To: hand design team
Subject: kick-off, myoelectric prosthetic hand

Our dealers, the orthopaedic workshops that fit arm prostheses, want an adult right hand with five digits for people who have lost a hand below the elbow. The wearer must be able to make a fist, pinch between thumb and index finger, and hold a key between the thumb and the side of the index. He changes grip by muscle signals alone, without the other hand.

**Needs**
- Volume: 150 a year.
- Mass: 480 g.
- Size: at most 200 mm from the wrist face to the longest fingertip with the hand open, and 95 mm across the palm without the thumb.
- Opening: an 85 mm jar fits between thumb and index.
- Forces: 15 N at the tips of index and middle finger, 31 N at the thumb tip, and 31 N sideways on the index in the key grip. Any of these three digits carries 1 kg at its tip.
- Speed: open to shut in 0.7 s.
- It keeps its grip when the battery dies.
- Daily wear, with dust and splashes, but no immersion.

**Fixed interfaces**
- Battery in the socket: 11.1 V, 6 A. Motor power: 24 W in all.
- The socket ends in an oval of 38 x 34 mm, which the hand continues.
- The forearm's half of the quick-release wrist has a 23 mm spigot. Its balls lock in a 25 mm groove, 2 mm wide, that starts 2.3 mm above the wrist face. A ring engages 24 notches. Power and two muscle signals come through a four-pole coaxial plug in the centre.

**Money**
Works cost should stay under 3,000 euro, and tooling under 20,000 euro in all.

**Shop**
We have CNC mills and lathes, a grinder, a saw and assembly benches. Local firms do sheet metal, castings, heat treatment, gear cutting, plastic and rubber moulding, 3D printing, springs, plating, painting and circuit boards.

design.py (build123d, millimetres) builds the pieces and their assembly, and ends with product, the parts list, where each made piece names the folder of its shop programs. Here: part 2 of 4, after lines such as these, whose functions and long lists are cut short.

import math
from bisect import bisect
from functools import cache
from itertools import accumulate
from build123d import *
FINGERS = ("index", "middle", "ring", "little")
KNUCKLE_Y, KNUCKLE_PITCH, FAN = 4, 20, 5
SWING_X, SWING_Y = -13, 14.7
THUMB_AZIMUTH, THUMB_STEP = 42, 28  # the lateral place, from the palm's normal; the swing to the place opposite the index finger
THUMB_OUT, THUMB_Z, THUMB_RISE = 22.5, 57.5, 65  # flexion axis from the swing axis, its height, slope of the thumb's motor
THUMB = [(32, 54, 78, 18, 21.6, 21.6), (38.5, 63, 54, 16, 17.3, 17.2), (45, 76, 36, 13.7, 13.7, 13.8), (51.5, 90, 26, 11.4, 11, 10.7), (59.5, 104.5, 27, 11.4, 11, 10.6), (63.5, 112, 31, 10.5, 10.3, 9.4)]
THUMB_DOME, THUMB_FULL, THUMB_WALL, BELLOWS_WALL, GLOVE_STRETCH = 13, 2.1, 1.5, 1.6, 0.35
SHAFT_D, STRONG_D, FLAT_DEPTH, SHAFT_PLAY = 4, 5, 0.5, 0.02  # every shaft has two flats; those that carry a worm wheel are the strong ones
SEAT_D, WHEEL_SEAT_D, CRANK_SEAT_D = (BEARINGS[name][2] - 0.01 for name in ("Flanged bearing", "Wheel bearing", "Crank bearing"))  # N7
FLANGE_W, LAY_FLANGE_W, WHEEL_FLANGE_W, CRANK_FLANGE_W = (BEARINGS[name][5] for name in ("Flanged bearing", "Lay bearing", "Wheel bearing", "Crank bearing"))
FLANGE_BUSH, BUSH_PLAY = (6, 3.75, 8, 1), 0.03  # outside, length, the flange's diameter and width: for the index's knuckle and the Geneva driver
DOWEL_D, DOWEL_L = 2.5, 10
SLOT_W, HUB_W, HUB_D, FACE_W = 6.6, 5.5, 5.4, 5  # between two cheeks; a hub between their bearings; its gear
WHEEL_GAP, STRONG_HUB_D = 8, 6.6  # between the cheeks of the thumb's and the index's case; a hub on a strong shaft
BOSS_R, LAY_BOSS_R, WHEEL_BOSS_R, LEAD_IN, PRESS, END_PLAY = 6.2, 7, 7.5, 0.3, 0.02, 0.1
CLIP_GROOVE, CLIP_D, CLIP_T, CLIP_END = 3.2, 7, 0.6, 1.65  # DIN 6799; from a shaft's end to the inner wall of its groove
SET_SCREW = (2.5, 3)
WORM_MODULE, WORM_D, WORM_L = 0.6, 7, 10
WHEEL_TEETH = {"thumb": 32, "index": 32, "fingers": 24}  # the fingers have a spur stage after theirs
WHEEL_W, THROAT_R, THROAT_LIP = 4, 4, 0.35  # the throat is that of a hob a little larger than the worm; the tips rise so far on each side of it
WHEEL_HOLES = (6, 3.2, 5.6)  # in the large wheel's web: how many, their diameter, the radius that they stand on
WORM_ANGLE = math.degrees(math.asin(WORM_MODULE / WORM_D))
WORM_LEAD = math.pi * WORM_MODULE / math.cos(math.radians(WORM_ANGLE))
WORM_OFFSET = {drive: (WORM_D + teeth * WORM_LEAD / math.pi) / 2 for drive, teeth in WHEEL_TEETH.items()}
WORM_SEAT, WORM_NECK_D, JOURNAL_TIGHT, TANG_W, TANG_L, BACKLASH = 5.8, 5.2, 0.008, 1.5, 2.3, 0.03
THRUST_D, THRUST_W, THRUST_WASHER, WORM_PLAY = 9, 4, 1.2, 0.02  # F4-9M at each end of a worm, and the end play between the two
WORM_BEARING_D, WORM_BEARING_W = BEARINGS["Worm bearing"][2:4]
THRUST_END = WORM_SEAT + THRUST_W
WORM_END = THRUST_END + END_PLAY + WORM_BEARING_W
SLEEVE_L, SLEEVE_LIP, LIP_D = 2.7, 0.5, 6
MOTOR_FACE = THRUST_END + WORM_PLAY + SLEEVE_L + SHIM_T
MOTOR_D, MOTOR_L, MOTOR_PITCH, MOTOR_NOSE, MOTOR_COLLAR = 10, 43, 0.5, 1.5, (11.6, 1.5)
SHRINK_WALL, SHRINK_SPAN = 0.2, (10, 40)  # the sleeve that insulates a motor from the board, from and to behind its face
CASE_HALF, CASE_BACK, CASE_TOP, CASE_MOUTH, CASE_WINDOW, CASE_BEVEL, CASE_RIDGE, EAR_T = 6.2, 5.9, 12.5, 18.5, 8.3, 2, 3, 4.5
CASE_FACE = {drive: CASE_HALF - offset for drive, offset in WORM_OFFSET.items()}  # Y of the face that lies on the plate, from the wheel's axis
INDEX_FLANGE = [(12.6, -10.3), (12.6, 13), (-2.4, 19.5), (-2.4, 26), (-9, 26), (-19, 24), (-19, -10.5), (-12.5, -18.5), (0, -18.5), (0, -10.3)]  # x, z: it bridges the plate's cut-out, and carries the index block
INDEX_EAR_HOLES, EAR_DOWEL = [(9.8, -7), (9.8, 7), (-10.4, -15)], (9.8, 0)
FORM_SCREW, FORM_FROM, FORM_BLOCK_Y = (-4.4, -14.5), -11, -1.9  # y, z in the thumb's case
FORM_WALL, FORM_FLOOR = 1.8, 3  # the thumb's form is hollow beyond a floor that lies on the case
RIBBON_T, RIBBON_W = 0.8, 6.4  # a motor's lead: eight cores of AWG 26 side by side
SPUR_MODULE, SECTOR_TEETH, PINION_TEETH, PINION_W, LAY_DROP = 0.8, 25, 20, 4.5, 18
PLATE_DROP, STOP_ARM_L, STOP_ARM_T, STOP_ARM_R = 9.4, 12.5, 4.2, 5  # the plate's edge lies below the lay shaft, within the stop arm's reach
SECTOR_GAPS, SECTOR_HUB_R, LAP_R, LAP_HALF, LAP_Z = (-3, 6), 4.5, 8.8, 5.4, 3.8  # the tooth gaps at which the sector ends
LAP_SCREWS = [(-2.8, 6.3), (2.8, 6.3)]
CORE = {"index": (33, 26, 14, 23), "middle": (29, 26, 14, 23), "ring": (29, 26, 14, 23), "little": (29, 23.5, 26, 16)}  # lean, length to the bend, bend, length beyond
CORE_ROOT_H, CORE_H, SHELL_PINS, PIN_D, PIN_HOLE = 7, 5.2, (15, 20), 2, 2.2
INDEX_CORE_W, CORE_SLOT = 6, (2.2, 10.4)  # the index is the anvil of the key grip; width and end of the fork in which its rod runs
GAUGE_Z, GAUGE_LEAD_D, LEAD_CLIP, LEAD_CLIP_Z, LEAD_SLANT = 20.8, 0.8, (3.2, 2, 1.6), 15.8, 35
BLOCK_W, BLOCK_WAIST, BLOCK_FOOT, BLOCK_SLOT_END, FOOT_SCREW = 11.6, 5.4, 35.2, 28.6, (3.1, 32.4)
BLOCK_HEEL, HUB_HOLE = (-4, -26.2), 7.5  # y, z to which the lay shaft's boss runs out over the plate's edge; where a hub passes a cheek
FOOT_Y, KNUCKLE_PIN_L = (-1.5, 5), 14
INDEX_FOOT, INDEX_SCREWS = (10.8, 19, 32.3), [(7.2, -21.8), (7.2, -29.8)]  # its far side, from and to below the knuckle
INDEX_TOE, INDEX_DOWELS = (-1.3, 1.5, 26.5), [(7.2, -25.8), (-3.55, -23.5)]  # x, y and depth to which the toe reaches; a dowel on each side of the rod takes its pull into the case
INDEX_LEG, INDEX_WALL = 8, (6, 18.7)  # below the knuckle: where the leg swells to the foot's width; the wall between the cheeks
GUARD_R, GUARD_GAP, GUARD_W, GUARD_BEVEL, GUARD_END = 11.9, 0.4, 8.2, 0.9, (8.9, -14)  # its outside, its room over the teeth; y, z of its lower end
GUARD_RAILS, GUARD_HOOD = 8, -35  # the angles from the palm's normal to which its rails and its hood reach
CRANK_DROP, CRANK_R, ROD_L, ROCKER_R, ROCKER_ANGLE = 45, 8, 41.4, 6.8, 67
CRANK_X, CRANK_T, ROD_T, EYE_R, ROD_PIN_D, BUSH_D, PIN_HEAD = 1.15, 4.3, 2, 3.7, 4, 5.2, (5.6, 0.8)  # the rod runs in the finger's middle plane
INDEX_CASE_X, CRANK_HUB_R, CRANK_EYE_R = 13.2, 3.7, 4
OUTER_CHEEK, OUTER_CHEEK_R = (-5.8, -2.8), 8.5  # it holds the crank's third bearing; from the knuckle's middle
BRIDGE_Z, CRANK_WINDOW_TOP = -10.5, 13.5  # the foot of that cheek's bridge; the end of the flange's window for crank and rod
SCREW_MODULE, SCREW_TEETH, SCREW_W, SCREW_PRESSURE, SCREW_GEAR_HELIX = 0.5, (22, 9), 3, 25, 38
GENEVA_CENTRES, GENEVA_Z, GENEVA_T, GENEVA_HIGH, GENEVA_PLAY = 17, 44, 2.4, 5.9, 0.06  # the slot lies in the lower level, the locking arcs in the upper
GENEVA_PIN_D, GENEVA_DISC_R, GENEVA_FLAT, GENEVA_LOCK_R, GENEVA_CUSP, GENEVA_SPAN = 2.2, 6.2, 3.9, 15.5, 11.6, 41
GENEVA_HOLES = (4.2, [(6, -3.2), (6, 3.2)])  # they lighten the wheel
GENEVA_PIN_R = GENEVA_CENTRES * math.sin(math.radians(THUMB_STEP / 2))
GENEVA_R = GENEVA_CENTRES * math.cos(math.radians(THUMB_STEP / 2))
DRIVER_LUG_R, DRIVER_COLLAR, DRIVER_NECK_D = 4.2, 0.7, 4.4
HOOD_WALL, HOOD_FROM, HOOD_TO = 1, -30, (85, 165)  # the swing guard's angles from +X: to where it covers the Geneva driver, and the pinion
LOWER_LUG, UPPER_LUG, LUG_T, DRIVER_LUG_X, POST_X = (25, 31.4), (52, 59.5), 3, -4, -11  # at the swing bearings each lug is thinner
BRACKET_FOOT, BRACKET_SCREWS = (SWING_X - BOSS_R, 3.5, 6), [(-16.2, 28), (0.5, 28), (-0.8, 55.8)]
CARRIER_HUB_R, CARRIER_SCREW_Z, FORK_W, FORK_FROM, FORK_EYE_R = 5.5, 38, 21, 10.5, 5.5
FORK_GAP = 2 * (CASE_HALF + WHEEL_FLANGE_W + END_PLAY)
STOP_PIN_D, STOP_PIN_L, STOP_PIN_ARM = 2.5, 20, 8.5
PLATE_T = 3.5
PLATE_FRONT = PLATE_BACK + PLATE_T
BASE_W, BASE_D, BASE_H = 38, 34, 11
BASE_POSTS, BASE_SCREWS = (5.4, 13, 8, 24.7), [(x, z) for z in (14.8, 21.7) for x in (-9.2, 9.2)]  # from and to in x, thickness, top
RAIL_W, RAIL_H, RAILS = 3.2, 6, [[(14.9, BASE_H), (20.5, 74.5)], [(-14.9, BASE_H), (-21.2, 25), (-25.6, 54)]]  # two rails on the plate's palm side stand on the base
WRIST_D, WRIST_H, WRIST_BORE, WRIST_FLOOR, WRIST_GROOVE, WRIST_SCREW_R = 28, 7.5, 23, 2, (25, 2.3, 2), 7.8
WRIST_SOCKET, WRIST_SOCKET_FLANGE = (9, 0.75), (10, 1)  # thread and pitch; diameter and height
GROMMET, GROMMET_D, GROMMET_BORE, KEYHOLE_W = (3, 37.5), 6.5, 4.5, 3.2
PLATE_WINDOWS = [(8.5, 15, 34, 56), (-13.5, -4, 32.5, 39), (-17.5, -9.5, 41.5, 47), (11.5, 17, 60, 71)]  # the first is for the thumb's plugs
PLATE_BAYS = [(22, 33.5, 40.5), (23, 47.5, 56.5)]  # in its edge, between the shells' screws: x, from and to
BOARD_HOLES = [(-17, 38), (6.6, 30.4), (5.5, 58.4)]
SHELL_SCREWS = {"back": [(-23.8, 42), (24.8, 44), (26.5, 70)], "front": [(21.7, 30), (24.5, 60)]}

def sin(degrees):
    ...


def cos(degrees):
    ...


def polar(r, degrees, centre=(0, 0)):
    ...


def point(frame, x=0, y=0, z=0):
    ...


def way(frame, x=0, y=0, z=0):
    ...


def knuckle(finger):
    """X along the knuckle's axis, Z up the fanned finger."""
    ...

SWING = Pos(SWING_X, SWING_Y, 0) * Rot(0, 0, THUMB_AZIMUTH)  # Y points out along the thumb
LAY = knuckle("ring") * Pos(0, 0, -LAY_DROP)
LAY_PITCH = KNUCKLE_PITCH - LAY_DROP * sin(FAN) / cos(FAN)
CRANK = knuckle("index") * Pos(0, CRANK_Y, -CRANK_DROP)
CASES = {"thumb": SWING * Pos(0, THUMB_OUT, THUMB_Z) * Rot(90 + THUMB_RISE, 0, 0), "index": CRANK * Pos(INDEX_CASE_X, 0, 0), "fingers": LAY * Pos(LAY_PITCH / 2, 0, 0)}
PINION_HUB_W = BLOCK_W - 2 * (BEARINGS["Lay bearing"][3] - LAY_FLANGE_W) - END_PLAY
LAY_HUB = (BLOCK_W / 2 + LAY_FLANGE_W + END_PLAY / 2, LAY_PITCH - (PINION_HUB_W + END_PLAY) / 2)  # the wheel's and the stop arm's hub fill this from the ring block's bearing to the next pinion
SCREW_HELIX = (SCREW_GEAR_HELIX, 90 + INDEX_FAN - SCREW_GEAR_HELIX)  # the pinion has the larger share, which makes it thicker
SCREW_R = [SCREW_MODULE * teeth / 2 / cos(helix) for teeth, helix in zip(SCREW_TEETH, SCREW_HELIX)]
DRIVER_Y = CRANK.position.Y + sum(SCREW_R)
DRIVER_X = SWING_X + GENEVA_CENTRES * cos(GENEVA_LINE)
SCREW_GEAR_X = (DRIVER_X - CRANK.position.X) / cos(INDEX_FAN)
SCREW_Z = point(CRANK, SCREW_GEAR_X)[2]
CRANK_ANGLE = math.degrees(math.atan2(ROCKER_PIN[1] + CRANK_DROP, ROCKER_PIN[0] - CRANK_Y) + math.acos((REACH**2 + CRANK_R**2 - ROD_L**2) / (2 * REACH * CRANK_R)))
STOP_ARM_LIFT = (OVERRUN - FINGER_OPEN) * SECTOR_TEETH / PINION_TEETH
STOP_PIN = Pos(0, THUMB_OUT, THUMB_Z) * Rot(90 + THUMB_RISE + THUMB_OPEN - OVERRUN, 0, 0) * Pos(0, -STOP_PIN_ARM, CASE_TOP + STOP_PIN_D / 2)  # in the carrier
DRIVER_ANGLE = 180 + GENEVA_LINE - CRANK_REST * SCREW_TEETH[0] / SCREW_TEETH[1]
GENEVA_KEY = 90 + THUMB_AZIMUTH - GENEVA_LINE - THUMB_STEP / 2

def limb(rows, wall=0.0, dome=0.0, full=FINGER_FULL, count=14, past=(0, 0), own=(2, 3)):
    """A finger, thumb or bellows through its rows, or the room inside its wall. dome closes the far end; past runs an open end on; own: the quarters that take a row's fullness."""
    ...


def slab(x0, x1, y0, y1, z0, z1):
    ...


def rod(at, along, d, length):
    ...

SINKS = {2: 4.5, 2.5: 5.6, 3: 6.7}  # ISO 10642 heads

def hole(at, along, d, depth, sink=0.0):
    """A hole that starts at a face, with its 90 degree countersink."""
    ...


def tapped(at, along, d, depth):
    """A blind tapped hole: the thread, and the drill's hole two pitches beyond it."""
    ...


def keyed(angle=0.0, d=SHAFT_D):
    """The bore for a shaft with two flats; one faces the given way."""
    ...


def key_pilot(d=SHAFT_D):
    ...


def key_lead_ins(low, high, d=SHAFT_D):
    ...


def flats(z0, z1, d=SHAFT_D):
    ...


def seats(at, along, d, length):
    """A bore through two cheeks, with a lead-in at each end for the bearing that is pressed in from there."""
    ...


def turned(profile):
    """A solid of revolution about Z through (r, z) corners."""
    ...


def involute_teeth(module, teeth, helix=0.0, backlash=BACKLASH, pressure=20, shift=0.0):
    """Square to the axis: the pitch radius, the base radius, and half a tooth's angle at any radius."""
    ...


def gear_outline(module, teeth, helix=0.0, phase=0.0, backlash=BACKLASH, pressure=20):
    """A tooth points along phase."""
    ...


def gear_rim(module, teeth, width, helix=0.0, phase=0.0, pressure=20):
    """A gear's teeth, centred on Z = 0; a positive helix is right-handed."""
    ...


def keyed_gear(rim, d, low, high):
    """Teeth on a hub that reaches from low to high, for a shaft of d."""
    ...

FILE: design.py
def link_outline(a, ra, b, rb):
    """Two circles and the tangents between them."""
    heading, spread = math.degrees(math.atan2(b[1] - a[1], b[0] - a[0])), math.degrees(math.acos((ra - rb) / math.dist(a, b)))
    left, right = heading + spread, heading - spread
    return Face(Wire([Edge.make_three_point_arc(polar(ra, left, a), polar(ra, heading + 180, a), polar(ra, right, a)), Edge.make_line(polar(ra, right, a), polar(rb, right, b)),
                      Edge.make_three_point_arc(polar(rb, right, b), polar(rb, heading, b), polar(rb, left, b)), Edge.make_line(polar(rb, left, b), polar(ra, left, a))]))


def between_corners(x0, x1, y0, y1, r=0.0):
    """A rectangle by its sides, in the sketch at hand."""
    return Pos((x0 + x1) / 2, (y0 + y1) / 2) * (Face(Wire.make_rect(x1 - x0, y1 - y0).fillet_2d(r, Wire.make_rect(x1 - x0, y1 - y0).vertices())) if r else Face.make_rect(x1 - x0, y1 - y0))


# ================================================================ Worm drives
def worm_blank():
    journal, neck, tip = (SHAFT_D + JOURNAL_TIGHT) / 2, WORM_NECK_D / 2, WORM_D / 2 + WORM_MODULE
    upper = [(tip, WORM_L / 2 - 0.6), (tip - 0.6, WORM_L / 2), (neck, WORM_L / 2), (neck, WORM_SEAT), (journal, WORM_SEAT), (journal, WORM_END - LEAD_IN), (journal - LEAD_IN, WORM_END), (0, WORM_END)]
    return [(r, -z) for r, z in upper[::-1]] + upper


def worm_gap(r):
    """Width of the worm's groove at a radius."""
    return WORM_LEAD / 2 + 2 * (r - WORM_D / 2) * sin(20) / cos(20)


def make_worm():
    root, over = WORM_D / 2 - 1.25 * WORM_MODULE, WORM_D / 2 + WORM_MODULE + 0.2
    section = Face(Wire.make_polygon([(r, 0, side * worm_gap(r) / 2) for r, side in ((root, -1), (over, -1), (over, 1), (root, 1))]))
    turn = Solid.sweep(section, Wire([Edge.make_helix(WORM_LEAD, WORM_LEAD, WORM_D / 2)]), is_frenet=True)
    with BuildPart() as worm:
        add(turned(worm_blank()))
        for k in range(-4, 4):
            add(Rot(0, 0, 90) * Pos(0, 0, k * WORM_LEAD) * turn, mode=Mode.SUBTRACT)
        add(slab(-3, 3, -TANG_W / 2, TANG_W / 2, -WORM_END, TANG_L - WORM_END), mode=Mode.SUBTRACT)
    return worm.part


WHEEL_HUBS = {"index": (STRONG_D, (END_PLAY - WHEEL_GAP) / 2, (WHEEL_GAP - END_PLAY) / 2), "fingers": (STRONG_D, *(x - LAY_PITCH / 2 for x in LAY_HUB))}


def throat(z):
    """How far a worm wheel's teeth rise round the worm, at z from its middle plane."""
    return THROAT_R - math.sqrt(THROAT_R**2 - z**2)


def wheel_blank(drive):
    """The tips' radius in the throat and beside it, and half the throat's width."""
    tip_r, hollow = WORM_OFFSET[drive] - WORM_D / 2 + WORM_MODULE, THROAT_R - WORM_MODULE
    return tip_r, tip_r + THROAT_LIP, math.sqrt(hollow**2 - (hollow - THROAT_LIP) ** 2)


def wheel_gap(drive):
    """One tooth gap, which follows the worm's helix and curves round it."""
    teeth, sections = WHEEL_TEETH[drive], []
    for z in (k * (WHEEL_W + 0.2) / 4 for k in range(-2, 3)):
        pitch_r, _, half = involute_teeth(WORM_MODULE, teeth, WORM_ANGLE, shift=throat(z))
        root_r, over = pitch_r + throat(z) - 1.25 * WORM_MODULE, wheel_blank(drive)[1] + 0.1
        middle = 180 / teeth + math.degrees(2 * z * sin(WORM_ANGLE) / (WORM_MODULE * teeth))
        left, right = ([Vector(*polar(r, middle + side * (180 / teeth - half(r))), z) for r in (root_r + (over - root_r) * k / 4 for k in range(5))] for side in (-1, 1))
        sections.append(Wire([Edge.make_spline(left), Edge.make_line(left[-1], right[-1]), Edge.make_spline(right[::-1]), Edge.make_line(right[0], left[0])]))
    return Solid.make_loft(sections)


def wheel_holes(drive):
    count, _, radius = WHEEL_HOLES
    return [polar(radius, 360 * k / count) for k in range(count) if drive != "fingers"]


def make_worm_wheel(drive):
    """A throated bronze wheel, which bears on the worm along lines. The thumb's is the same as the index's."""
    (tip_r, lip_r, half), side, gap = wheel_blank(drive), WHEEL_W / 2, wheel_gap(drive)
    with BuildPart() as rim:
        with BuildSketch(Plane.XZ):
            with BuildLine():
                Polyline((lip_r, half), (lip_r, side), (0, side), (0, -side), (lip_r, -side), (lip_r, -half))
                ThreePointArc((lip_r, -half), (tip_r, 0), (lip_r, half))
            make_face()
        revolve(axis=Axis.Z)
        with PolarLocations(0, WHEEL_TEETH[drive]):
            add(gap, mode=Mode.SUBTRACT)
        for x, y in wheel_holes(drive):
            add(rod((x, y, side), (0, 0, -1), WHEEL_HOLES[1], WHEEL_W), mode=Mode.SUBTRACT)
    return keyed_gear(rim.part, *WHEEL_HUBS[drive])


def sleeve_profile():
    """Z = 0 backs the near thrust bearing; the lip at the other end lies on the shim and the motor's nose."""
    outside, seat, deep = (THRUST_D - 0.03) / 2, WORM_BEARING_D / 2, SLEEVE_L - SLEEVE_LIP
    return [(LIP_D / 2, SLEEVE_L), (LIP_D / 2, deep), (seat, deep), (seat, 0.2), (seat + 0.2, 0), (outside - 0.2, 0), (outside, 0.2), (outside, SLEEVE_L)]


def make_bearing_sleeve():
    with BuildPart() as sleeve:
        add(turned(sleeve_profile()))
    return sleeve.part


def finger_ear_holes():
    """The fingers' case shares the outer screws of the ring and little finger's blocks."""
    spots = [(CASES["fingers"].inverse() * knuckle(f) * Pos(side * FOOT_SCREW[0], 0, -FOOT_SCREW[1])).position for f, side in (("ring", -1), ("little", 1))]
    return [(p.X, p.Z) for p in spots]


CHEEK_X = [x - INDEX_CASE_X for x in OUTER_CHEEK]  # in the index's case
FLANGE_SCREWS, FLANGE_DOWELS = ([(x - INDEX_CASE_X, z + CRANK_DROP) for x, z in spots] for spots in (INDEX_SCREWS, INDEX_DOWELS))


def make_case(drive):
    axis, face = -WORM_OFFSET[drive], CASE_FACE[drive]
    with BuildPart() as case:
        with BuildSketch(Plane.YZ):
            add(between_corners(axis - CASE_BACK, face, -CASE_MOUTH, CASE_TOP))
            chamfer(vertices().sort_by_distance((axis - CASE_BACK, CASE_TOP))[0], CASE_BEVEL)
            if drive != "fingers":
                Circle(WHEEL_BOSS_R)
                add(between_corners(face, 0, -WHEEL_BOSS_R, WHEEL_BOSS_R))
            if drive == "thumb":
                add(between_corners(face, FORM_BLOCK_Y, -CASE_MOUTH, FORM_FROM))
        extrude(amount=CASE_HALF, both=True)
        if drive == "fingers":
            add(slab(-15, 14, face - EAR_T, face, -CASE_MOUTH, -10.8))
            add([hole((x, face, z), (0, -1, 0), 2.7, EAR_T) for x, z in finger_ear_holes()], mode=Mode.SUBTRACT)
            add(slab(-CASE_HALF, CASE_HALF, -LAY_BOSS_R - 0.2, 0, -CASE_WINDOW, CASE_WINDOW), mode=Mode.SUBTRACT)  # room for the knuckle blocks' bosses and waists
            add([slab(*sorted((side * CASE_RIDGE, side * CASE_HALF)), -BLOCK_WAIST - 0.2, 0, 0, CASE_TOP) for side in (-1, 1)], mode=Mode.SUBTRACT)
        else:
            add(seats((0, 0, 0), (1, 0, 0), WHEEL_SEAT_D, 2 * CASE_HALF), mode=Mode.SUBTRACT)
            add(slab(-WHEEL_GAP / 2, WHEEL_GAP / 2, face, WHEEL_BOSS_R, -WHEEL_BOSS_R, WHEEL_BOSS_R), mode=Mode.SUBTRACT)
        if drive == "index":
            with BuildSketch(Plane.XZ.offset(-face)):
                Polygon(*INDEX_FLANGE, align=None)
                add([between_corners(CHEEK_X[1], -CASE_HALF, -CRANK_HUB_R, 5, 1.6), between_corners(CHEEK_X[1], -CASE_HALF, 0, CRANK_WINDOW_TOP, 3.1)], mode=Mode.SUBTRACT)
            extrude(amount=EAR_T)
            with BuildSketch(Plane.YZ.offset(CHEEK_X[0])):  # a third cheek beyond the crank, on a bridge that is the crank's stop too
                Circle(OUTER_CHEEK_R)
                add(between_corners(face, 0, BRIDGE_Z, OUTER_CHEEK_R))
            extrude(amount=CHEEK_X[1] - CHEEK_X[0])
            add(slab(CHEEK_X[1], -CASE_HALF, face, 0, BRIDGE_Z, -CRANK_HUB_R))
            for spots, d in ((INDEX_EAR_HOLES + FLANGE_SCREWS, 2.7), (FLANGE_DOWELS, DOWEL_D + PRESS), ([EAR_DOWEL], DOWEL_D - PRESS)):
                add([hole((x, face, z), (0, -1, 0), d, EAR_T) for x, z in spots], mode=Mode.SUBTRACT)
            add(hole((CHEEK_X[0], 0, 0), (1, 0, 0), CRANK_SEAT_D, -CASE_HALF - CHEEK_X[0], round(CRANK_SEAT_D + 2 * LEAD_IN, 1)), mode=Mode.SUBTRACT)
        if drive == "thumb":
            add(hole((-CASE_HALF, *FORM_SCREW), (1, 0, 0), 2, 2 * CASE_HALF), mode=Mode.SUBTRACT)
        with BuildSketch(Plane.XZ.offset(-face)):  # the wheel reaches the worm through this window
            RectangleRounded(SLOT_W, 2 * CASE_WINDOW, 1.6)
        extrude(amount=CASE_HALF - 2, mode=Mode.SUBTRACT)
        for k, (d, depth) in enumerate(case_bores()):
            add(hole((0, axis, -CASE_MOUTH), (0, 0, 1), d, depth, (d + 0.4) * (k == 0)), mode=Mode.SUBTRACT)
    return case.part


def case_bores():
    """From the motor's side: its pilot, its thread, the tap's run-out, the thrust bearings' bore, the far bearing's seat, and the hole in its lip."""
    thread = CASE_MOUTH - MOTOR_FACE - MOTOR_NOSE + 1.5 * MOTOR_PITCH
    return [(MOTOR_D + 0.1, 0.8), (MOTOR_D, thread), (MOTOR_D - MOTOR_PITCH, thread + 2 * MOTOR_PITCH), (THRUST_D, CASE_MOUTH + THRUST_END),
            (WORM_BEARING_D, CASE_MOUTH + WORM_END + END_PLAY), (LIP_D, CASE_MOUTH + CASE_TOP + 0.5)]


def make_gear_motor():
    """Its collar seats on the case's mouth; its nose ring, at Z = 0, then leaves the worm its end play."""
    seat, (collar_d, collar_w) = MOTOR_FACE - CASE_MOUTH, MOTOR_COLLAR  # the threaded nose, the collar and the shaft's tang are ordered from the motor's maker
    r = MOTOR_D / 2
    with BuildPart() as motor:
        add(turned([(1.5, 0), (4.4, 0), (4.4, -MOTOR_NOSE), (r, -MOTOR_NOSE), (r, seat), (collar_d / 2, seat), (collar_d / 2, seat - collar_w), (r, seat - collar_w),
                    (r, -17), (4.8, -17), (4.8, -17.5), (r, -17.5), (r, 1 - MOTOR_L), (4.5, -MOTOR_L), (0, -MOTOR_L), (0, -6), (1.5, -6)]))
    return motor.part


def make_gear_motor_shaft():
    shoulder = MOTOR_FACE - WORM_END - 0.3
    with BuildPart() as shaft:
        add(rod((0, 0, -5.9), (0, 0, 1), 2.96, 5.9 + shoulder + 0.2 + TANG_L))
        add([slab(-2, 2, *sorted((side * (TANG_W / 2 - 0.02), side * 2)), shoulder, 4) for side in (-1, 1)], mode=Mode.SUBTRACT)
    return shaft.part


def make_motor_sleeve():
    inside, (near, far) = MOTOR_D / 2, SHRINK_SPAN
    return turned([(inside, -far), (inside + SHRINK_WALL, -far), (inside + SHRINK_WALL, -near), (inside, -near)])


SWING_SEATS = (LOWER_LUG[1] - LUG_T, UPPER_LUG[0] + LUG_T)
SWING_SPAN = SWING_SEATS[1] - SWING_SEATS[0] + 2 * FLANGE_W  # over both bearings; the shaft's E-clips lead the thumb's thrust into their flanges
SHAFTS = {"lay": (STRONG_D, 50), "swing": (SHAFT_D, SWING_SPAN + END_PLAY + 2 * CLIP_END), "crank": (STRONG_D, 41.6), "thumb": (STRONG_D, FORK_W + END_PLAY + 2 * CLIP_END)}
CRANK_SHAFT_X = OUTER_CHEEK[0] - CRANK_FLANGE_W - END_PLAY / 2 - CLIP_END


def clip_grooves(name):
    """From and to along the shaft. The lay shaft is held by a set screw; the others have an E-clip at each end."""
    length, width = SHAFTS[name][1], CLIP_T + 0.05
    return [(CLIP_END - width, CLIP_END), (length - CLIP_END, length - CLIP_END + width)] * (name != "lay")


def make_flatted_shaft(name):
    d, length = SHAFTS[name]
    r = (d - SHAFT_PLAY) / 2
    grooves = [corner for a, b in clip_grooves(name) for corner in ((r, a), (CLIP_GROOVE / 2, a), (CLIP_GROOVE / 2, b), (r, b))]
    with BuildPart() as shaft:
        add(turned([(0, 0), (r - LEAD_IN, 0), (r, LEAD_IN), *grooves, (r, length - LEAD_IN), (r - LEAD_IN, length), (0, length)]))
        add(flats(0, length, d), mode=Mode.SUBTRACT)
    return shaft.part


# ================================================================ Knuckles and fingers
def lay_in(finger):
    """The lay shaft's axis in a knuckle block: a point on it, and its way."""
    frame = knuckle(finger).inverse() * LAY * Pos((FINGERS.index(finger) - 2) * LAY_PITCH, 0, 0)
    return Vector(point(frame)), Vector(way(frame, 1))


SLANTED_SINK = 13


def slanted_seat(finger):
    """The lay shaft has a bearing in the outer cheek of the middle and the little block: where that bore begins, and its way."""
    at, along = lay_in(finger)
    outward = along * (FINGERS.index(finger) - 2)
    return at + outward * (BLOCK_W / 2 + 0.7), -outward


def make_knuckle_block(finger):
    at, along = lay_in(finger)
    with BuildPart() as block:
        with BuildSketch(Plane.YZ):
            Circle(BOSS_R)
            with Locations((0, at.Z)):
                Circle(LAY_BOSS_R)
            add(between_corners(-BLOCK_WAIST, BLOCK_WAIST, at.Z, 0))
            Polygon(polar(LAY_BOSS_R, 200, (0, at.Z)), BLOCK_HEEL, (FOOT_Y[0], BLOCK_HEEL[1]), (FOOT_Y[0], -BLOCK_FOOT), (FOOT_Y[1], -BLOCK_FOOT), (FOOT_Y[1], -BLOCK_SLOT_END - 1),
                    polar(LAY_BOSS_R, -12, (0, at.Z)), align=None)
        extrude(amount=BLOCK_W / 2, both=True)
        with BuildSketch(Plane.XZ):
            add(between_corners(-SLOT_W / 2, SLOT_W / 2, -BLOCK_SLOT_END, 10, 2.6))
        extrude(amount=LAY_BOSS_R, both=True, mode=Mode.SUBTRACT)
        add(seats((0, 0, 0), (1, 0, 0), SEAT_D, BLOCK_W), mode=Mode.SUBTRACT)
        if finger == "ring":
            add(seats(at, along, WHEEL_SEAT_D, BLOCK_W), mode=Mode.SUBTRACT)
        else:
            mouth, inward = slanted_seat(finger)
            add([hole(mouth, inward, WHEEL_SEAT_D, BLOCK_W / 2, SLANTED_SINK), hole(mouth, inward, HUB_HOLE, BLOCK_W + 2)], mode=Mode.SUBTRACT)
        add([hole((side * FOOT_SCREW[0], FOOT_Y[0], -FOOT_SCREW[1]), (0, 1, 0), 2.5, FOOT_Y[1] - FOOT_Y[0]) for side in (-1, 1)], mode=Mode.SUBTRACT)
    return block.part


TOE_Y = CASE_FACE["fingers"] + END_PLAY  # it stands just clear of the index case's flange


def make_index_block():
    (far, top, bottom), (wall_top, wall_bottom), (toe_x, toe_top, toe_end) = INDEX_FOOT, INDEX_WALL, INDEX_TOE
    with BuildPart() as block:
        with BuildSketch(Plane.YZ):
            Circle(BOSS_R)
            add(between_corners(-BOSS_R, FOOT_Y[1], -wall_bottom, 0))
        extrude(amount=BLOCK_W / 2, both=True)
        with BuildSketch(Plane.YZ.offset(SLOT_W / 2)):  # the leg takes the key grip's side load down to the foot
            add([between_corners(-BOSS_R, FOOT_Y[1], -wall_bottom, -INDEX_LEG), between_corners(*FOOT_Y, -bottom, -INDEX_LEG)])
        extrude(amount=far - SLOT_W / 2)
        add(slab(-BLOCK_W / 2, toe_x, TOE_Y, toe_top, -toe_end, -wall_bottom))
        add([slab(-SLOT_W / 2, SLOT_W / 2, FOOT_Y[0], BOSS_R, -top, BOSS_R), slab(-SLOT_W / 2, SLOT_W / 2, -BOSS_R, 0, -wall_top, BOSS_R)], mode=Mode.SUBTRACT)
        add(seats((0, 0, 0), (1, 0, 0), FLANGE_BUSH[0], BLOCK_W), mode=Mode.SUBTRACT)
        for spots, d in ((INDEX_SCREWS, 2.5), (INDEX_DOWELS, DOWEL_D - PRESS)):
            add([hole((x, FOOT_Y[1], z), (0, -1, 0), d, FOOT_Y[1] - TOE_Y) for x, z in spots], mode=Mode.SUBTRACT)
    return block.part


def make_knuckle_guard():
    """Keeps the glove off the teeth: a hood over the mesh, and a rail on each side where the finger's root passes. It is bonded on the block's cheeks."""
    lay, top, hood = (0, -LAY_DROP), polar(GUARD_R, GUARD_RAILS), polar(GUARD_R, GUARD_HOOD)
    with BuildPart() as guard:
        with BuildSketch(Plane.YZ):
            with BuildLine():
                ThreePointArc(top, polar(GUARD_R, 0), hood)
                Polyline(hood, GUARD_END, (BLOCK_WAIST, GUARD_END[1]), (BLOCK_WAIST, 0), (BLOCK_WAIST, top[1]), top)
            make_face()
            Circle(BOSS_R, mode=Mode.SUBTRACT)
            with Locations(lay):
                Circle(LAY_BOSS_R, mode=Mode.SUBTRACT)
        extrude(amount=GUARD_W / 2, both=True)
        chamfer([e for e in guard.edges() if abs(e.center().X) > GUARD_W / 2 - 0.01 and e.center().Y > GUARD_END[0]], GUARD_BEVEL)
        with BuildSketch(Plane.YZ):
            Circle(SECTOR_TIP_R + GUARD_GAP)
            with Locations(lay):
                Circle(SPUR_MODULE * (PINION_TEETH / 2 + 1) + GUARD_GAP)
            add(between_corners(0, 6.5, lay[1], 0))
            Polygon((0, 0), polar(20, GUARD_HOOD - 4), polar(20, 45), align=None)
        extrude(amount=FACE_W / 2 + GUARD_GAP, both=True, mode=Mode.SUBTRACT)
    return guard.part


SECTOR_PHASE = CORE["ring"][0] - 90  # a gap faces the pinion when the hand is at rest
SECTOR_TIP_R = SPUR_MODULE * (SECTOR_TEETH / 2 + 1)


def sector_blank():
    """In the finger's y, z: teeth on the palm side, and a step for the core."""
    first, last = (SECTOR_PHASE + k * 360 / SECTOR_TEETH for k in SECTOR_GAPS)
    with BuildPart() as blank:
        with BuildSketch():
            Circle(SECTOR_TIP_R)
            Polygon((0, 0), *(polar(30, last + (first + 360 - last) * k / 4) for k in range(5)), align=None, mode=Mode.SUBTRACT)
            add(between_corners(-LAP_HALF, LAP_R, 0, LAP_R) & Circle(LAP_R, mode=Mode.PRIVATE))
            Circle(SECTOR_HUB_R)
            fillet(vertices().sort_by_distance(polar(SECTOR_HUB_R, first))[0], 1.6)
        extrude(amount=FACE_W / 2, both=True)
        Cylinder(HUB_D / 2, HUB_W)
        add(slab(-12, 12, LAP_Z, 12, 0, FACE_W), mode=Mode.SUBTRACT)
        add(hole((0, 0, HUB_W / 2), (0, 0, -1), SHAFT_D - PRESS, HUB_W, SHAFT_D + 2 * LEAD_IN), mode=Mode.SUBTRACT)
        with Locations(*LAP_SCREWS):
            Cylinder(1, 2 * HUB_W, mode=Mode.SUBTRACT)
    return blank.part


def make_sector():
    with BuildPart() as sector:
        add(sector_blank())
        add(gear_rim(SPUR_MODULE, SECTOR_TEETH, 2 * HUB_W, phase=SECTOR_PHASE + 180 / SECTOR_TEETH), mode=Mode.INTERSECT)
    return sector.part


def core_spot(finger, along, across=0.0):
    """A place beyond the core's bend, in the core's own x, y."""
    _, length, bend, _ = CORE[finger]
    return polar(across, -bend, polar(along, 90 - bend, (0, length)))


def core_outline(finger, start):
    _, length, bend, reach = CORE[finger]
    mitre = CORE_H / 2 * sin(bend / 2) / cos(bend / 2)
    front = [(CORE_ROOT_H / 2, 14), (CORE_H / 2, length - mitre), core_spot(finger, reach - 1, CORE_H / 2), core_spot(finger, reach, CORE_H / 2 - 1)]
    back = [core_spot(finger, reach, 1 - CORE_H / 2), core_spot(finger, reach - 1, -CORE_H / 2), (-CORE_H / 2, length + mitre), (-CORE_H / 2, 21), (-CORE_H / 2, 14)]
    return Face(Wire.make_polygon(start + front + back))

def make_finger_core(finger):
    """Drawn flat: X toward the palm, Y up the finger, Z along the knuckle's axis."""
    with BuildPart() as core:
        extrude(Pos(0, 0, -FACE_W / 2) * core_outline(finger, [(-LAP_HALF, 8.4), (-LAP_HALF, LAP_Z), (LAP_HALF, LAP_Z), (LAP_HALF, 8.4)]), FACE_W, dir=(0, 0, 1))
        add(slab(-8, 8, 0, LAP_R + 0.2, -FACE_W, 0), mode=Mode.SUBTRACT)
        add([hole((x, y, FACE_W / 2), (0, 0, -1), 2.2, FACE_W, SINKS[2]) for x, y in LAP_SCREWS], mode=Mode.SUBTRACT)
        if finger != "little":
            with Locations(*(core_spot(finger, z) for z in SHELL_PINS)):
                Cylinder(PIN_D / 2, 2 * FACE_W, mode=Mode.SUBTRACT)
    return core.part


ROCKER_SPOT = polar(ROCKER_R, 90 - ROCKER_ANGLE + CORE["index"][0])


def make_index_core():
    """The four-bar's rocker is part of this core: a fork that holds the knuckle's pin and the rod's at both ends."""
    (slot_w, slot_end), side = CORE_SLOT, INDEX_CORE_W / 2
    with BuildPart() as core:
        with BuildSketch():
            add([core_outline("index", [(-CORE_ROOT_H / 2 - 1, 0), (CORE_ROOT_H / 2, 0)]), link_outline((0, 0), 4.5, ROCKER_SPOT, EYE_R)])
            fillet(vertices().sort_by_distance((CORE_ROOT_H / 2, slot_end))[0], 3.1)
            with Locations(*(core_spot("index", z) for z in SHELL_PINS)):
                Circle(PIN_D / 2, mode=Mode.SUBTRACT)
        extrude(amount=side, both=True)
        with BuildSketch(Plane.YZ):
            SlotOverall(2 * slot_end, slot_w)
        extrude(amount=12, both=True, mode=Mode.SUBTRACT)
        for spot, d in (((0, 0), SHAFT_D), (ROCKER_SPOT, ROD_PIN_D)):
            add(hole((*spot, side), (0, 0, -1), d - PRESS, INDEX_CORE_W, d + 2 * LEAD_IN), mode=Mode.SUBTRACT)
    return core.part


def make_lead_clip():
    """Bonded over a gauge's lead, which runs along Y."""
    with BuildPart() as clip:
        Box(*LEAD_CLIP, align=(Align.CENTER, Align.CENTER, Align.MIN))
        chamfer(clip.edges().filter_by(Axis.Y).group_by(Axis.Z)[-1], 0.5)
        Box(GAUGE_LEAD_D, LEAD_CLIP[1], 2 * GAUGE_LEAD_D, mode=Mode.SUBTRACT)
    return clip.part


PINION_HUB = (STRONG_D, -PINION_HUB_W / 2, PINION_HUB_W / 2)
TOOTH_TAPER = math.degrees(math.atan(sin(FAN) * sin(20) / cos(20)))  # the lead of each flank of a pinion that meets its sector at the fan's angle


def make_pinion():
    return keyed_gear(gear_rim(SPUR_MODULE, PINION_TEETH, PINION_W), *PINION_HUB)


def make_taper_pinion():
    """For the middle and the little finger: its teeth thin toward -Z, where the leaning sector comes nearer, so that they bear across their whole face."""
    thinner = 2 * PINION_W * sin(TOOTH_TAPER) / cos(TOOTH_TAPER)
    ends = [Pos(0, 0, side * PINION_W / 2) * gear_outline(SPUR_MODULE, PINION_TEETH, backlash=BACKLASH - side * thinner / 2).outer_wire() for side in (-1, 1)]
    return keyed_gear(Solid.make_loft(ends, ruled=True), *PINION_HUB)


STOP_ARM_KEY, STOP_ARM_HUB = 90 - STOP_ARM_LIFT, (STOP_ARM_T + END_PLAY - LAY_HUB[1] + LAY_HUB[0], STOP_ARM_T + END_PLAY)


def make_stop_arm():
    """Drawn as it lies on the plate, with the fingers wide open. Its set screw holds the lay shaft."""
    edge, (low, high) = PLATE_FRONT - KNUCKLE_Y, STOP_ARM_HUB
    with BuildPart() as arm:
        with BuildSketch():
            Circle(STOP_ARM_R)
            Polygon((edge, 0), (edge, -STOP_ARM_L), (edge + 2.5, -STOP_ARM_L), (STOP_ARM_R - 0.1, 0), align=None)
            fillet(vertices().sort_by_distance((edge, -STOP_ARM_R))[0], 3.2)
        extrude(amount=STOP_ARM_T)
        add(rod((0, 0, low), (0, 0, 1), STRONG_HUB_D, high - low))
        extrude(keyed(STOP_ARM_KEY, STRONG_D), high - low, both=True, mode=Mode.SUBTRACT)
        add(key_lead_ins(low, high, STRONG_D), mode=Mode.SUBTRACT)
        add(rod((0, 0, STOP_ARM_T / 2), (*polar(1, STOP_ARM_KEY), 0), SET_SCREW[0], STOP_ARM_R), mode=Mode.SUBTRACT)
    return arm.part


# ================================================================ Crank, rod and Geneva drive
CRANK_HUB = (OUTER_CHEEK[1] + END_PLAY / 2 - CRANK_X, INDEX_CASE_X - CASE_HALF - WHEEL_FLANGE_W - END_PLAY / 2 - CRANK_X)  # it fills the room between two bearings


def make_crank():
    """The arm points along X; the flats time it to the worm wheel and the Geneva drive."""
    low, high = CRANK_HUB
    with BuildPart() as crank:
        extrude(link_outline((0, 0), CRANK_HUB_R, (CRANK_R, 0), CRANK_EYE_R), CRANK_T, dir=(0, 0, 1))
        add(rod((0, 0, low), (0, 0, 1), STRONG_HUB_D, high - low))
        extrude(keyed(-90 - CRANK_ANGLE, STRONG_D), high - low, both=True, mode=Mode.SUBTRACT)
        add(key_lead_ins(low, high, STRONG_D), mode=Mode.SUBTRACT)
        add(hole((CRANK_R, 0, 0), (0, 0, 1), ROD_PIN_D - PRESS, CRANK_T), mode=Mode.SUBTRACT)
    return crank.part


def make_rod():
    with BuildPart() as link:
        with BuildSketch():
            with Locations((0, 0), (0, ROD_L)):
                Circle(EYE_R)
            add(between_corners(-2, 2, 0, ROD_L))
            with Locations((0, 0), (0, ROD_L)):
                Circle(BUSH_D / 2, mode=Mode.SUBTRACT)
        extrude(amount=ROD_T)
    return link.part


def bush_profile():
    bore, outside = (ROD_PIN_D + BUSH_PLAY) / 2, (BUSH_D + PRESS) / 2
    return [(bore, 0), (outside - 0.2, 0), (outside, 0.2), (outside, ROD_T), (bore, ROD_T)]


def make_rod_bush():
    with BuildPart() as bush:
        add(turned(bush_profile()))
    return bush.part


def flange_bush_profile():
    """Its flange lies at Z = 0."""
    (outside, length, flange_d, flange_w), bore = FLANGE_BUSH, (SHAFT_D + BUSH_PLAY) / 2
    r = (outside + PRESS) / 2
    return [(bore, length), (r - 0.2, length), (r, length - 0.2), (r, flange_w), (flange_d / 2, flange_w), (flange_d / 2, 0), (bore + LEAD_IN, 0), (bore, LEAD_IN)]


def make_flange_bush():
    with BuildPart() as bush:
        add(turned(flange_bush_profile()))
    return bush.part


def crank_pin_profile():
    """Pressed in until its end is flush with the crank; Z = 0 is the rod's middle plane."""
    r, end, (head_d, head_w) = ROD_PIN_D / 2, CRANK_X + CRANK_T, PIN_HEAD
    return [(0, -CRANK_X - head_w), (head_d / 2, -CRANK_X - head_w), (head_d / 2, -CRANK_X), (r, -CRANK_X), (r, end - LEAD_IN), (r - LEAD_IN, end), (0, end)]


def make_crank_pin():
    with BuildPart() as pin:
        add(turned(crank_pin_profile()))
    return pin.part


SCREW_HUB = (STRONG_D, SCREW_GEAR_X - CRANK_SHAFT_X - SHAFTS["crank"][1] + CLIP_END + END_PLAY / 2, SCREW_GEAR_X - INDEX_CASE_X - CASE_HALF - WHEEL_FLANGE_W - END_PLAY / 2)


def make_screw_gear():
    """Its hub reaches from the shaft's E-clip to the case's bearing."""
    return keyed_gear(gear_rim(SCREW_MODULE, SCREW_TEETH[0], SCREW_W, SCREW_HELIX[0], 90, SCREW_PRESSURE), *SCREW_HUB)


DISC_Z = GENEVA_T + 0.2  # the blocking disc's underside, above the slotted wheel's


DRIVER_CLIP_Z = UPPER_LUG[0] - FLANGE_BUSH[3] - END_PLAY / 2 - CLIP_T


def driver_shaft_profile():
    """Z = 0 is the middle of the pinion. The collar takes the helix's thrust one way, an E-clip in the groove the other."""
    r, foot, collar = (SHAFT_D - SHAFT_PLAY) / 2, GENEVA_Z + DISC_Z - SCREW_Z, UPPER_LUG[1] + FLANGE_BUSH[3] - SCREW_Z
    tip, neck, low, high = SCREW_R[1] + SCREW_MODULE, DRIVER_NECK_D / 2, DRIVER_CLIP_Z - SCREW_Z, DRIVER_CLIP_Z + CLIP_T + 0.05 - SCREW_Z
    return [(0, foot), (r - LEAD_IN, foot), (r, foot + LEAD_IN), (r, low), (CLIP_GROOVE / 2, low), (CLIP_GROOVE / 2, high), (r, high), (r, collar), (HUB_D / 2, collar),
            (HUB_D / 2, collar + DRIVER_COLLAR), (neck, collar + DRIVER_COLLAR), (neck, -SCREW_W / 2), (tip, -SCREW_W / 2), (tip, SCREW_W / 2), (0, SCREW_W / 2)]


def make_driver_shaft():
    profile = driver_shaft_profile()
    with BuildPart() as shaft:
        add(turned([*profile[:-3], (0, -SCREW_W / 2)]))
        add(gear_rim(SCREW_MODULE, SCREW_TEETH[1], SCREW_W, SCREW_HELIX[1], 90, SCREW_PRESSURE))
        add(flats(profile[0][1], GENEVA_Z + GENEVA_HIGH + END_PLAY - SCREW_Z), mode=Mode.SUBTRACT)
    return shaft.part


def make_geneva_driver():
    """The blocking disc has a flat where the wheel's cusp passes; the pin is in one piece with it, and hangs down into the slot."""
    with BuildPart() as driver:
        with BuildSketch(Plane.XY.offset(DISC_Z)):
            Circle(GENEVA_DISC_R)
            add(between_corners(GENEVA_FLAT, 10, -10, 10), mode=Mode.SUBTRACT)
            with Locations((GENEVA_PIN_R, 0)):
                Circle(GENEVA_PIN_D / 2)
            fillet([v for v in vertices() if abs(v.X - GENEVA_FLAT) < 0.01 and abs(v.Y) < GENEVA_PIN_D], 1.05)
        extrude(amount=GENEVA_HIGH - DISC_Z)
        add(rod((GENEVA_PIN_R, 0, END_PLAY), (0, 0, 1), GENEVA_PIN_D, DISC_Z - END_PLAY))
        extrude(keyed(-DRIVER_ANGLE), 8, mode=Mode.SUBTRACT)
        add(hole((0, 0, GENEVA_HIGH), (0, 0, -1), key_pilot(), 1, SHAFT_D + 2 * LEAD_IN), mode=Mode.SUBTRACT)
    return driver.part


GENEVA_HUB = UPPER_LUG[0] - GENEVA_Z - END_PLAY


def make_geneva_wheel():
    """One slot, along X, in the lower level; above it two locking arcs, which hold the wheel until the pin is well inside the slot."""
    with BuildSketch() as fan:
        Polygon(polar(4, -90), polar(GENEVA_LOCK_R, -GENEVA_SPAN), polar(25, -GENEVA_SPAN), polar(25, GENEVA_SPAN), polar(GENEVA_LOCK_R, GENEVA_SPAN), polar(4, 90), align=None)
        Circle(4)
    with BuildPart() as wheel:
        with BuildSketch():
            add(fan.sketch)
            Circle(GENEVA_R, mode=Mode.INTERSECT)
            with Locations((GENEVA_CENTRES - GENEVA_PIN_R - 0.2 + 5, 0)):
                SlotCenterToCenter(10, GENEVA_PIN_D + 2 * GENEVA_PLAY, mode=Mode.SUBTRACT)
        extrude(amount=GENEVA_T)
        with BuildSketch(Plane.XY.offset(GENEVA_T)):
            add(fan.sketch)
            Circle(GENEVA_LOCK_R, mode=Mode.INTERSECT)
            with Locations(*(polar(GENEVA_CENTRES, side * THUMB_STEP / 2) for side in (-1, 1))):
                Circle(GENEVA_DISC_R + GENEVA_PLAY, mode=Mode.SUBTRACT)
            add(between_corners(GENEVA_CUSP, 20, -2, 2), mode=Mode.SUBTRACT)
        extrude(amount=GENEVA_HIGH - GENEVA_T)
        add(rod((0, 0, 0), (0, 0, 1), HUB_D, GENEVA_HUB))
        extrude(keyed(GENEVA_KEY), GENEVA_HUB, mode=Mode.SUBTRACT)
        add(key_lead_ins(0, GENEVA_HUB), mode=Mode.SUBTRACT)
        add([rod((x, y, 0), (0, 0, 1), GENEVA_HOLES[0], GENEVA_HIGH) for x, y in GENEVA_HOLES[1]], mode=Mode.SUBTRACT)
    return wheel.part


def make_swing_guard():
    """Keeps the skin off the pinion and the Geneva driver. It stands about their axis, and is bonded on the bracket's lug."""
    inside, skirt, roof, step = DRIVER_LUG_R, GENEVA_DISC_R + GUARD_GAP, SCREW_Z + SCREW_W / 2 + GUARD_GAP, GENEVA_Z + GENEVA_HIGH + GUARD_GAP
    outside, above_lug = inside + HOOD_WALL, UPPER_LUG[1] + END_PLAY
    lower = [(skirt, GENEVA_Z + 1), (skirt + HOOD_WALL, GENEVA_Z + 1), (skirt + HOOD_WALL, step + 0.4), (outside, step + 2.6), (outside, above_lug), (inside, above_lug), (inside, step + 1.8), (skirt, step)]
    with BuildPart() as guard:
        with BuildSketch(Plane.XZ.rotated((0, 0, HOOD_FROM))):
            Polygon(*lower, align=None)
        revolve(axis=Axis.Z, revolution_arc=HOOD_TO[0] - HOOD_FROM)
        with BuildSketch(Plane.XZ.rotated((0, 0, HOOD_FROM))):
            Polygon((inside, above_lug), (outside, above_lug), (outside, roof + HOOD_WALL), (0, roof + HOOD_WALL), (0, roof), (inside, roof), align=None)
            for corner, radius in (((outside, roof + HOOD_WALL), 2), ((inside, roof), 1)):
                fillet(vertices().sort_by_distance(corner)[0], radius)
        revolve(axis=Axis.Z, revolution_arc=HOOD_TO[1] - HOOD_FROM)
    return guard.part


# ================================================================ Thumb
def make_thumb_bracket():
    left, right, deep = BRACKET_FOOT
    with BuildPart() as bracket:
        with BuildSketch(Plane.XY.offset(LOWER_LUG[0])):
            with Locations((SWING_X, SWING_Y)):
                Circle(BOSS_R)
            add([between_corners(SWING_X - BOSS_R, SWING_X + BOSS_R, PLATE_FRONT, SWING_Y), between_corners(left, right, PLATE_FRONT, PLATE_FRONT + deep)])
            fillet([v for v in vertices() if abs(v.Y - PLATE_FRONT - deep) < 0.01 and abs(v.X - SWING_X - BOSS_R) < 0.01], 3.2)
        extrude(amount=LOWER_LUG[1] - LOWER_LUG[0])
        with BuildSketch(Plane.XY.offset(UPPER_LUG[0])):
            add([link_outline((SWING_X, SWING_Y), BOSS_R, (DRIVER_X, DRIVER_Y), DRIVER_LUG_R), between_corners(SWING_X - BOSS_R, right, PLATE_FRONT, SWING_Y)])
        extrude(amount=UPPER_LUG[1] - UPPER_LUG[0])
        add([slab(left, right, PLATE_FRONT + deep, 30, LOWER_LUG[0], SWING_SEATS[0]), slab(left, DRIVER_LUG_X, PLATE_FRONT, 30, SWING_SEATS[1], UPPER_LUG[1])], mode=Mode.SUBTRACT)
        with BuildSketch(Plane.XZ.offset(-PLATE_FRONT)):  # the post between the lugs
            add(between_corners(SWING_X - BOSS_R, POST_X + 5, LOWER_LUG[1], UPPER_LUG[0]))
            add(between_corners(POST_X, 10, LOWER_LUG[1], UPPER_LUG[0], 3.2), mode=Mode.SUBTRACT)
        extrude(amount=-4)
        add(seats((SWING_X, SWING_Y, sum(SWING_SEATS) / 2), (0, 0, 1), SEAT_D, SWING_SEATS[1] - SWING_SEATS[0]), mode=Mode.SUBTRACT)
        add(seats((DRIVER_X, DRIVER_Y, sum(UPPER_LUG) / 2), (0, 0, 1), FLANGE_BUSH[0], UPPER_LUG[1] - UPPER_LUG[0]), mode=Mode.SUBTRACT)
        add([tapped((x, PLATE_FRONT, z), (0, 1, 0), 2.5, 5.4) for x, z in BRACKET_SCREWS], mode=Mode.SUBTRACT)
    return bracket.part


CARRIER_Z = LOWER_LUG[1] + 0.3


def make_thumb_carrier():
    with BuildPart() as carrier:
        with BuildSketch(Plane.YZ):
            Polygon((-CARRIER_HUB_R, CARRIER_Z), (7, CARRIER_Z), polar(FORK_EYE_R, -45, (THUMB_OUT, THUMB_Z)), polar(FORK_EYE_R, 135, (THUMB_OUT, THUMB_Z)), (8, GENEVA_Z), (-CARRIER_HUB_R, GENEVA_Z), align=None)
            with Locations((THUMB_OUT, THUMB_Z)):
                Circle(FORK_EYE_R)
        extrude(amount=FORK_W / 2, both=True)
        with BuildSketch():
            Circle(CARRIER_HUB_R)
            Polygon(polar(CARRIER_HUB_R, -30), (FORK_W / 2, 7), (FORK_W / 2, 35), (-FORK_W / 2, 35), (-FORK_W / 2, 7), polar(CARRIER_HUB_R, 210), align=None)
            add(between_corners(-FORK_GAP / 2, FORK_GAP / 2, FORK_FROM, 45, 3.2), mode=Mode.SUBTRACT)
        extrude(amount=70, mode=Mode.INTERSECT)
        add(rod((0, 0, CARRIER_Z), (0, 0, -1), HUB_D, 0.3 - END_PLAY))
        extrude(keyed(90), 70, mode=Mode.SUBTRACT)
        add(hole((0, 0, GENEVA_Z), (0, 0, -1), key_pilot(), 1, SHAFT_D + 2 * LEAD_IN), mode=Mode.SUBTRACT)
        add(rod((0, 0, CARRIER_SCREW_Z), (0, -1, 0), SET_SCREW[0], CARRIER_HUB_R), mode=Mode.SUBTRACT)
        extrude(Plane.YZ * Pos(THUMB_OUT, THUMB_Z) * keyed(THUMB_RISE, STRONG_D), FORK_W, both=True, mode=Mode.SUBTRACT)
        add(hole((-FORK_W / 2, THUMB_OUT, THUMB_Z), (1, 0, 0), key_pilot(STRONG_D), 1, STRONG_D + 2 * LEAD_IN), mode=Mode.SUBTRACT)
        add(rod(point(STOP_PIN, -FORK_W), (1, 0, 0), STOP_PIN_D - PRESS, 2 * FORK_W), mode=Mode.SUBTRACT)
    return carrier.part


def make_thumb_form():
    """In the frame of the thumb's case. It bears on the case's end and hangs on two screws, clear of the motor; the glove is stretched over it."""
    to_case, y, end, groove = CASES["thumb"].inverse() * SWING, -WORM_OFFSET["thumb"], -CASE_MOUTH - FORM_FLOOR, RIBBON_W / 2 + 0.3
    with BuildPart() as form:
        add(to_case * limb(THUMB, THUMB_WALL - GLOVE_STRETCH, THUMB_DOME, THUMB_FULL))
        add(to_case * limb(THUMB, THUMB_WALL - GLOVE_STRETCH + FORM_WALL, THUMB_DOME, THUMB_FULL) & slab(-30, 30, -40, 30, -100, end), mode=Mode.SUBTRACT)
        add([slab(-30, 30, -40, 30, FORM_FROM - 0.5, 40), slab(-30, 30, FORM_BLOCK_Y + 0.15, 30, -CASE_MOUTH, 0)], mode=Mode.SUBTRACT)
        add(slab(-CASE_HALF - 0.15, CASE_HALF + 0.15, y - CASE_BACK - 0.15, FORM_BLOCK_Y + 0.15, -CASE_MOUTH, 0), mode=Mode.SUBTRACT)
        add([rod((0, y, 0), (0, 0, -1), MOTOR_D + 1.4, -end), rod((0, y, 0), (0, 0, -1), MOTOR_COLLAR[0] + 0.6, CASE_MOUTH + MOTOR_COLLAR[1] + 0.5)], mode=Mode.SUBTRACT)
        add(slab(-groove, groove, y, FORM_BLOCK_Y + 6, -CASE_MOUTH - 10, 0), mode=Mode.SUBTRACT)  # the motor's lead comes back through this notch
        for side in (-1, 1):
            add([hole((side * CASE_HALF, *FORM_SCREW), (side, 0, 0), 2.3, 20), hole((side * (CASE_HALF + 2), *FORM_SCREW), (side, 0, 0), 4.6, 20)], mode=Mode.SUBTRACT)
            add(slab(*sorted((side * (CASE_HALF + 2), side * 25)), FORM_SCREW[0] - 2.3, 10, FORM_SCREW[1], 0), mode=Mode.SUBTRACT)
    return form.part


# ================================================================ Frame and wrist
def on_plate(frame, x, z):
    p = point(frame, x, 0, z)
    return p[0], p[2]


FOOT_SPOTS = {(f, side): on_plate(knuckle(f), side * FOOT_SCREW[0], -FOOT_SCREW[1]) for f in FINGERS[1:] for side in (-1, 1)}
SUNK_FEET = [FOOT_SPOTS["ring", 1], FOOT_SPOTS["little", -1], FOOT_SPOTS["middle", -1], FOOT_SPOTS["middle", 1]]  # these heads lie under the gear cases
EAR_FEET = [FOOT_SPOTS["ring", -1], FOOT_SPOTS["little", 1]]
INDEX_FEET = [on_plate(knuckle("index"), x, z) for x, z in INDEX_SCREWS]
EAR_SPOTS = [on_plate(CASES["index"], x, z) for x, z in INDEX_EAR_HOLES]
DOWEL_SPOTS = [on_plate(CASES["index"], x, z) for x, z in (EAR_DOWEL, *FLANGE_DOWELS)]  # the last one stands beside the plate
RAIL_SCREW, RAIL_THREAD = SHELL_SCREWS["back"][0], 4.2  # this one ends blind, under a rail
# The plate's holes: x, z, diameter, countersink on the back, thread or not
PLATE_HOLES = [*((*p, 2.7, 0, False) for p in INDEX_FEET + EAR_FEET), *((*p, 2.7, SINKS[2.5], False) for p in SUNK_FEET + BRACKET_SCREWS), *((*p, 3.2, SINKS[3], False) for p in BASE_SCREWS),
               *((*p, 2.5, 0, True) for p in EAR_SPOTS), *((*p, 2, 0, True) for p in BOARD_HOLES + SHELL_SCREWS["back"][1:] + SHELL_SCREWS["front"])]


def flat_frame(frame):
    """A fanned frame as seen in the plate's own x, y."""
    return Location(on_plate(frame, 0, 0), -math.degrees(math.atan2(way(frame, z=1)[0], way(frame, z=1)[2])))


def make_palm_plate():
    """Drawn flat: X as in the hand, Y up the hand, and its back on Z = 0."""
    index, gear = knuckle("index"), SCREW_GEAR_X
    outline = [(-17, BASE_H), (17, BASE_H), (23, 22), (28, 50), (31, 72), on_plate(LAY, 23, -17), on_plate(LAY, 23, -PLATE_DROP), on_plate(LAY, -25.5, -PLATE_DROP),
               on_plate(index, INDEX_FOOT[0], -INDEX_FOOT[1]), on_plate(index, SLOT_W / 2, -INDEX_FOOT[1]), on_plate(index, SLOT_W / 2, -INDEX_FOOT[2]), on_plate(CRANK, 7, 12.3), on_plate(CRANK, 9, 9),
               on_plate(CRANK, 6.2, -9), on_plate(CRANK, -3.4, -9), (-27.2, 48), (-25, 30), (-22.5, 22)]
    with BuildPart() as plate:
        with BuildSketch():
            Polygon(*outline, align=None)
            add(flat_frame(CASES["index"]) * between_corners(-20, CASE_HALF + WHEEL_FLANGE_W + 0.2, -10.7, 10.5, 3.2), mode=Mode.SUBTRACT)
            add(flat_frame(CRANK) * between_corners(gear - 2.2, gear + 3.9, -7, 7, 1.6), mode=Mode.SUBTRACT)
            add(between_corners(-7.5, 0.5, GENEVA_Z - 1.5, GENEVA_Z + GENEVA_HIGH + 1.5, 2), mode=Mode.SUBTRACT)  # for the Geneva wheel
            add(between_corners(-BASE_POSTS[0], BASE_POSTS[0], 0, 14, 1.6), mode=Mode.SUBTRACT)  # for the wrist's socket
            add(between_corners(-4, 4, 0, 22, 2.6), mode=Mode.SUBTRACT)
            add([*(between_corners(*window, 2.6) for window in PLATE_WINDOWS), *(between_corners(x, 40, low, high, 2.6) for x, low, high in PLATE_BAYS)], mode=Mode.SUBTRACT)
            with Locations(GROMMET):  # the thumb's plugs pass the window, and their leads are laid through this keyhole
                Circle(GROMMET_D / 2, mode=Mode.SUBTRACT)
                Rectangle(10, KEYHOLE_W, align=(Align.MIN, Align.CENTER), mode=Mode.SUBTRACT)
        extrude(amount=-PLATE_T)
        with BuildSketch(Plane.XY.offset(-PLATE_T)):
            for line in RAILS:
                Polygon(*((x + RAIL_W / 2, z) for x, z in line), *((x - RAIL_W / 2, z) for x, z in line[::-1]), align=None)
        extrude(amount=-RAIL_H)
        with BuildSketch(Plane.XY.offset(-PLATE_T)):  # each knuckle block is located in a seat, the index's by its dowels
            add([flat_frame(knuckle(f)) * between_corners(-BLOCK_W / 2 - 0.03, BLOCK_W / 2 + 0.03, -BLOCK_FOOT - 1.7, -24, 1.6) for f in FINGERS[1:]])
            add(flat_frame(index) * between_corners(0, INDEX_FOOT[0] + 0.3, -INDEX_FOOT[2] - 1.7, -15, 1.6))
        extrude(amount=PLATE_FRONT - KNUCKLE_Y - FOOT_Y[0], mode=Mode.SUBTRACT)
        add([hole((x, z, 0), (0, 0, -1), d, PLATE_T, sink) for x, z, d, sink, _ in PLATE_HOLES], mode=Mode.SUBTRACT)
        add([*(hole((x, z, 0), (0, 0, -1), DOWEL_D + PRESS, PLATE_T) for x, z in DOWEL_SPOTS[:2]), tapped((*RAIL_SCREW, 0), (0, 0, -1), 2, RAIL_THREAD)], mode=Mode.SUBTRACT)
    return plate.part


WRIST_SPOTS = [polar(WRIST_SCREW_R, t) for t in (90, 210, 330)]


def make_hand_base():
    with BuildPart() as base:
        with BuildSketch():
            Ellipse(BASE_W / 2, BASE_D / 2)
        extrude(amount=BASE_H)
        near, far, thick, top = BASE_POSTS
        add([slab(*sorted((side * near, side * far)), PLATE_FRONT, PLATE_FRONT + thick, BASE_H, top) for side in (-1, 1)])
        add([hole((0, 0, 0), (0, 0, 1), WRIST_D, WRIST_H, WRIST_D + 1), hole((0, 0, 0), (0, 0, 1), WRIST_SOCKET[0], BASE_H)], mode=Mode.SUBTRACT)
        add([hole((x, y, 0), (0, 0, 1), 2.5, BASE_H) for x, y in WRIST_SPOTS], mode=Mode.SUBTRACT)
        add([hole((x, PLATE_FRONT, z), (0, 1, 0), 3, thick) for x, z in BASE_SCREWS], mode=Mode.SUBTRACT)
    return base.part


def wrist_profile():
    """The hand's half of the quick-release wrist: the forearm's locking balls drop into the groove, and its ratchet ring into the teeth on the rim."""
    outside, bore, floor = WRIST_D / 2 - 0.02, WRIST_BORE / 2, WRIST_H - WRIST_FLOOR
    groove_d, start, width = WRIST_GROOVE
    return [(4.5, WRIST_H), (4.5, floor), (bore, floor), (bore, start + width), (groove_d / 2, start + width), (groove_d / 2, start), (bore, start), (bore, 0.5), (bore + 0.5, 0),
            (outside, 0), (outside, WRIST_H - 0.5), (outside - 0.5, WRIST_H)]
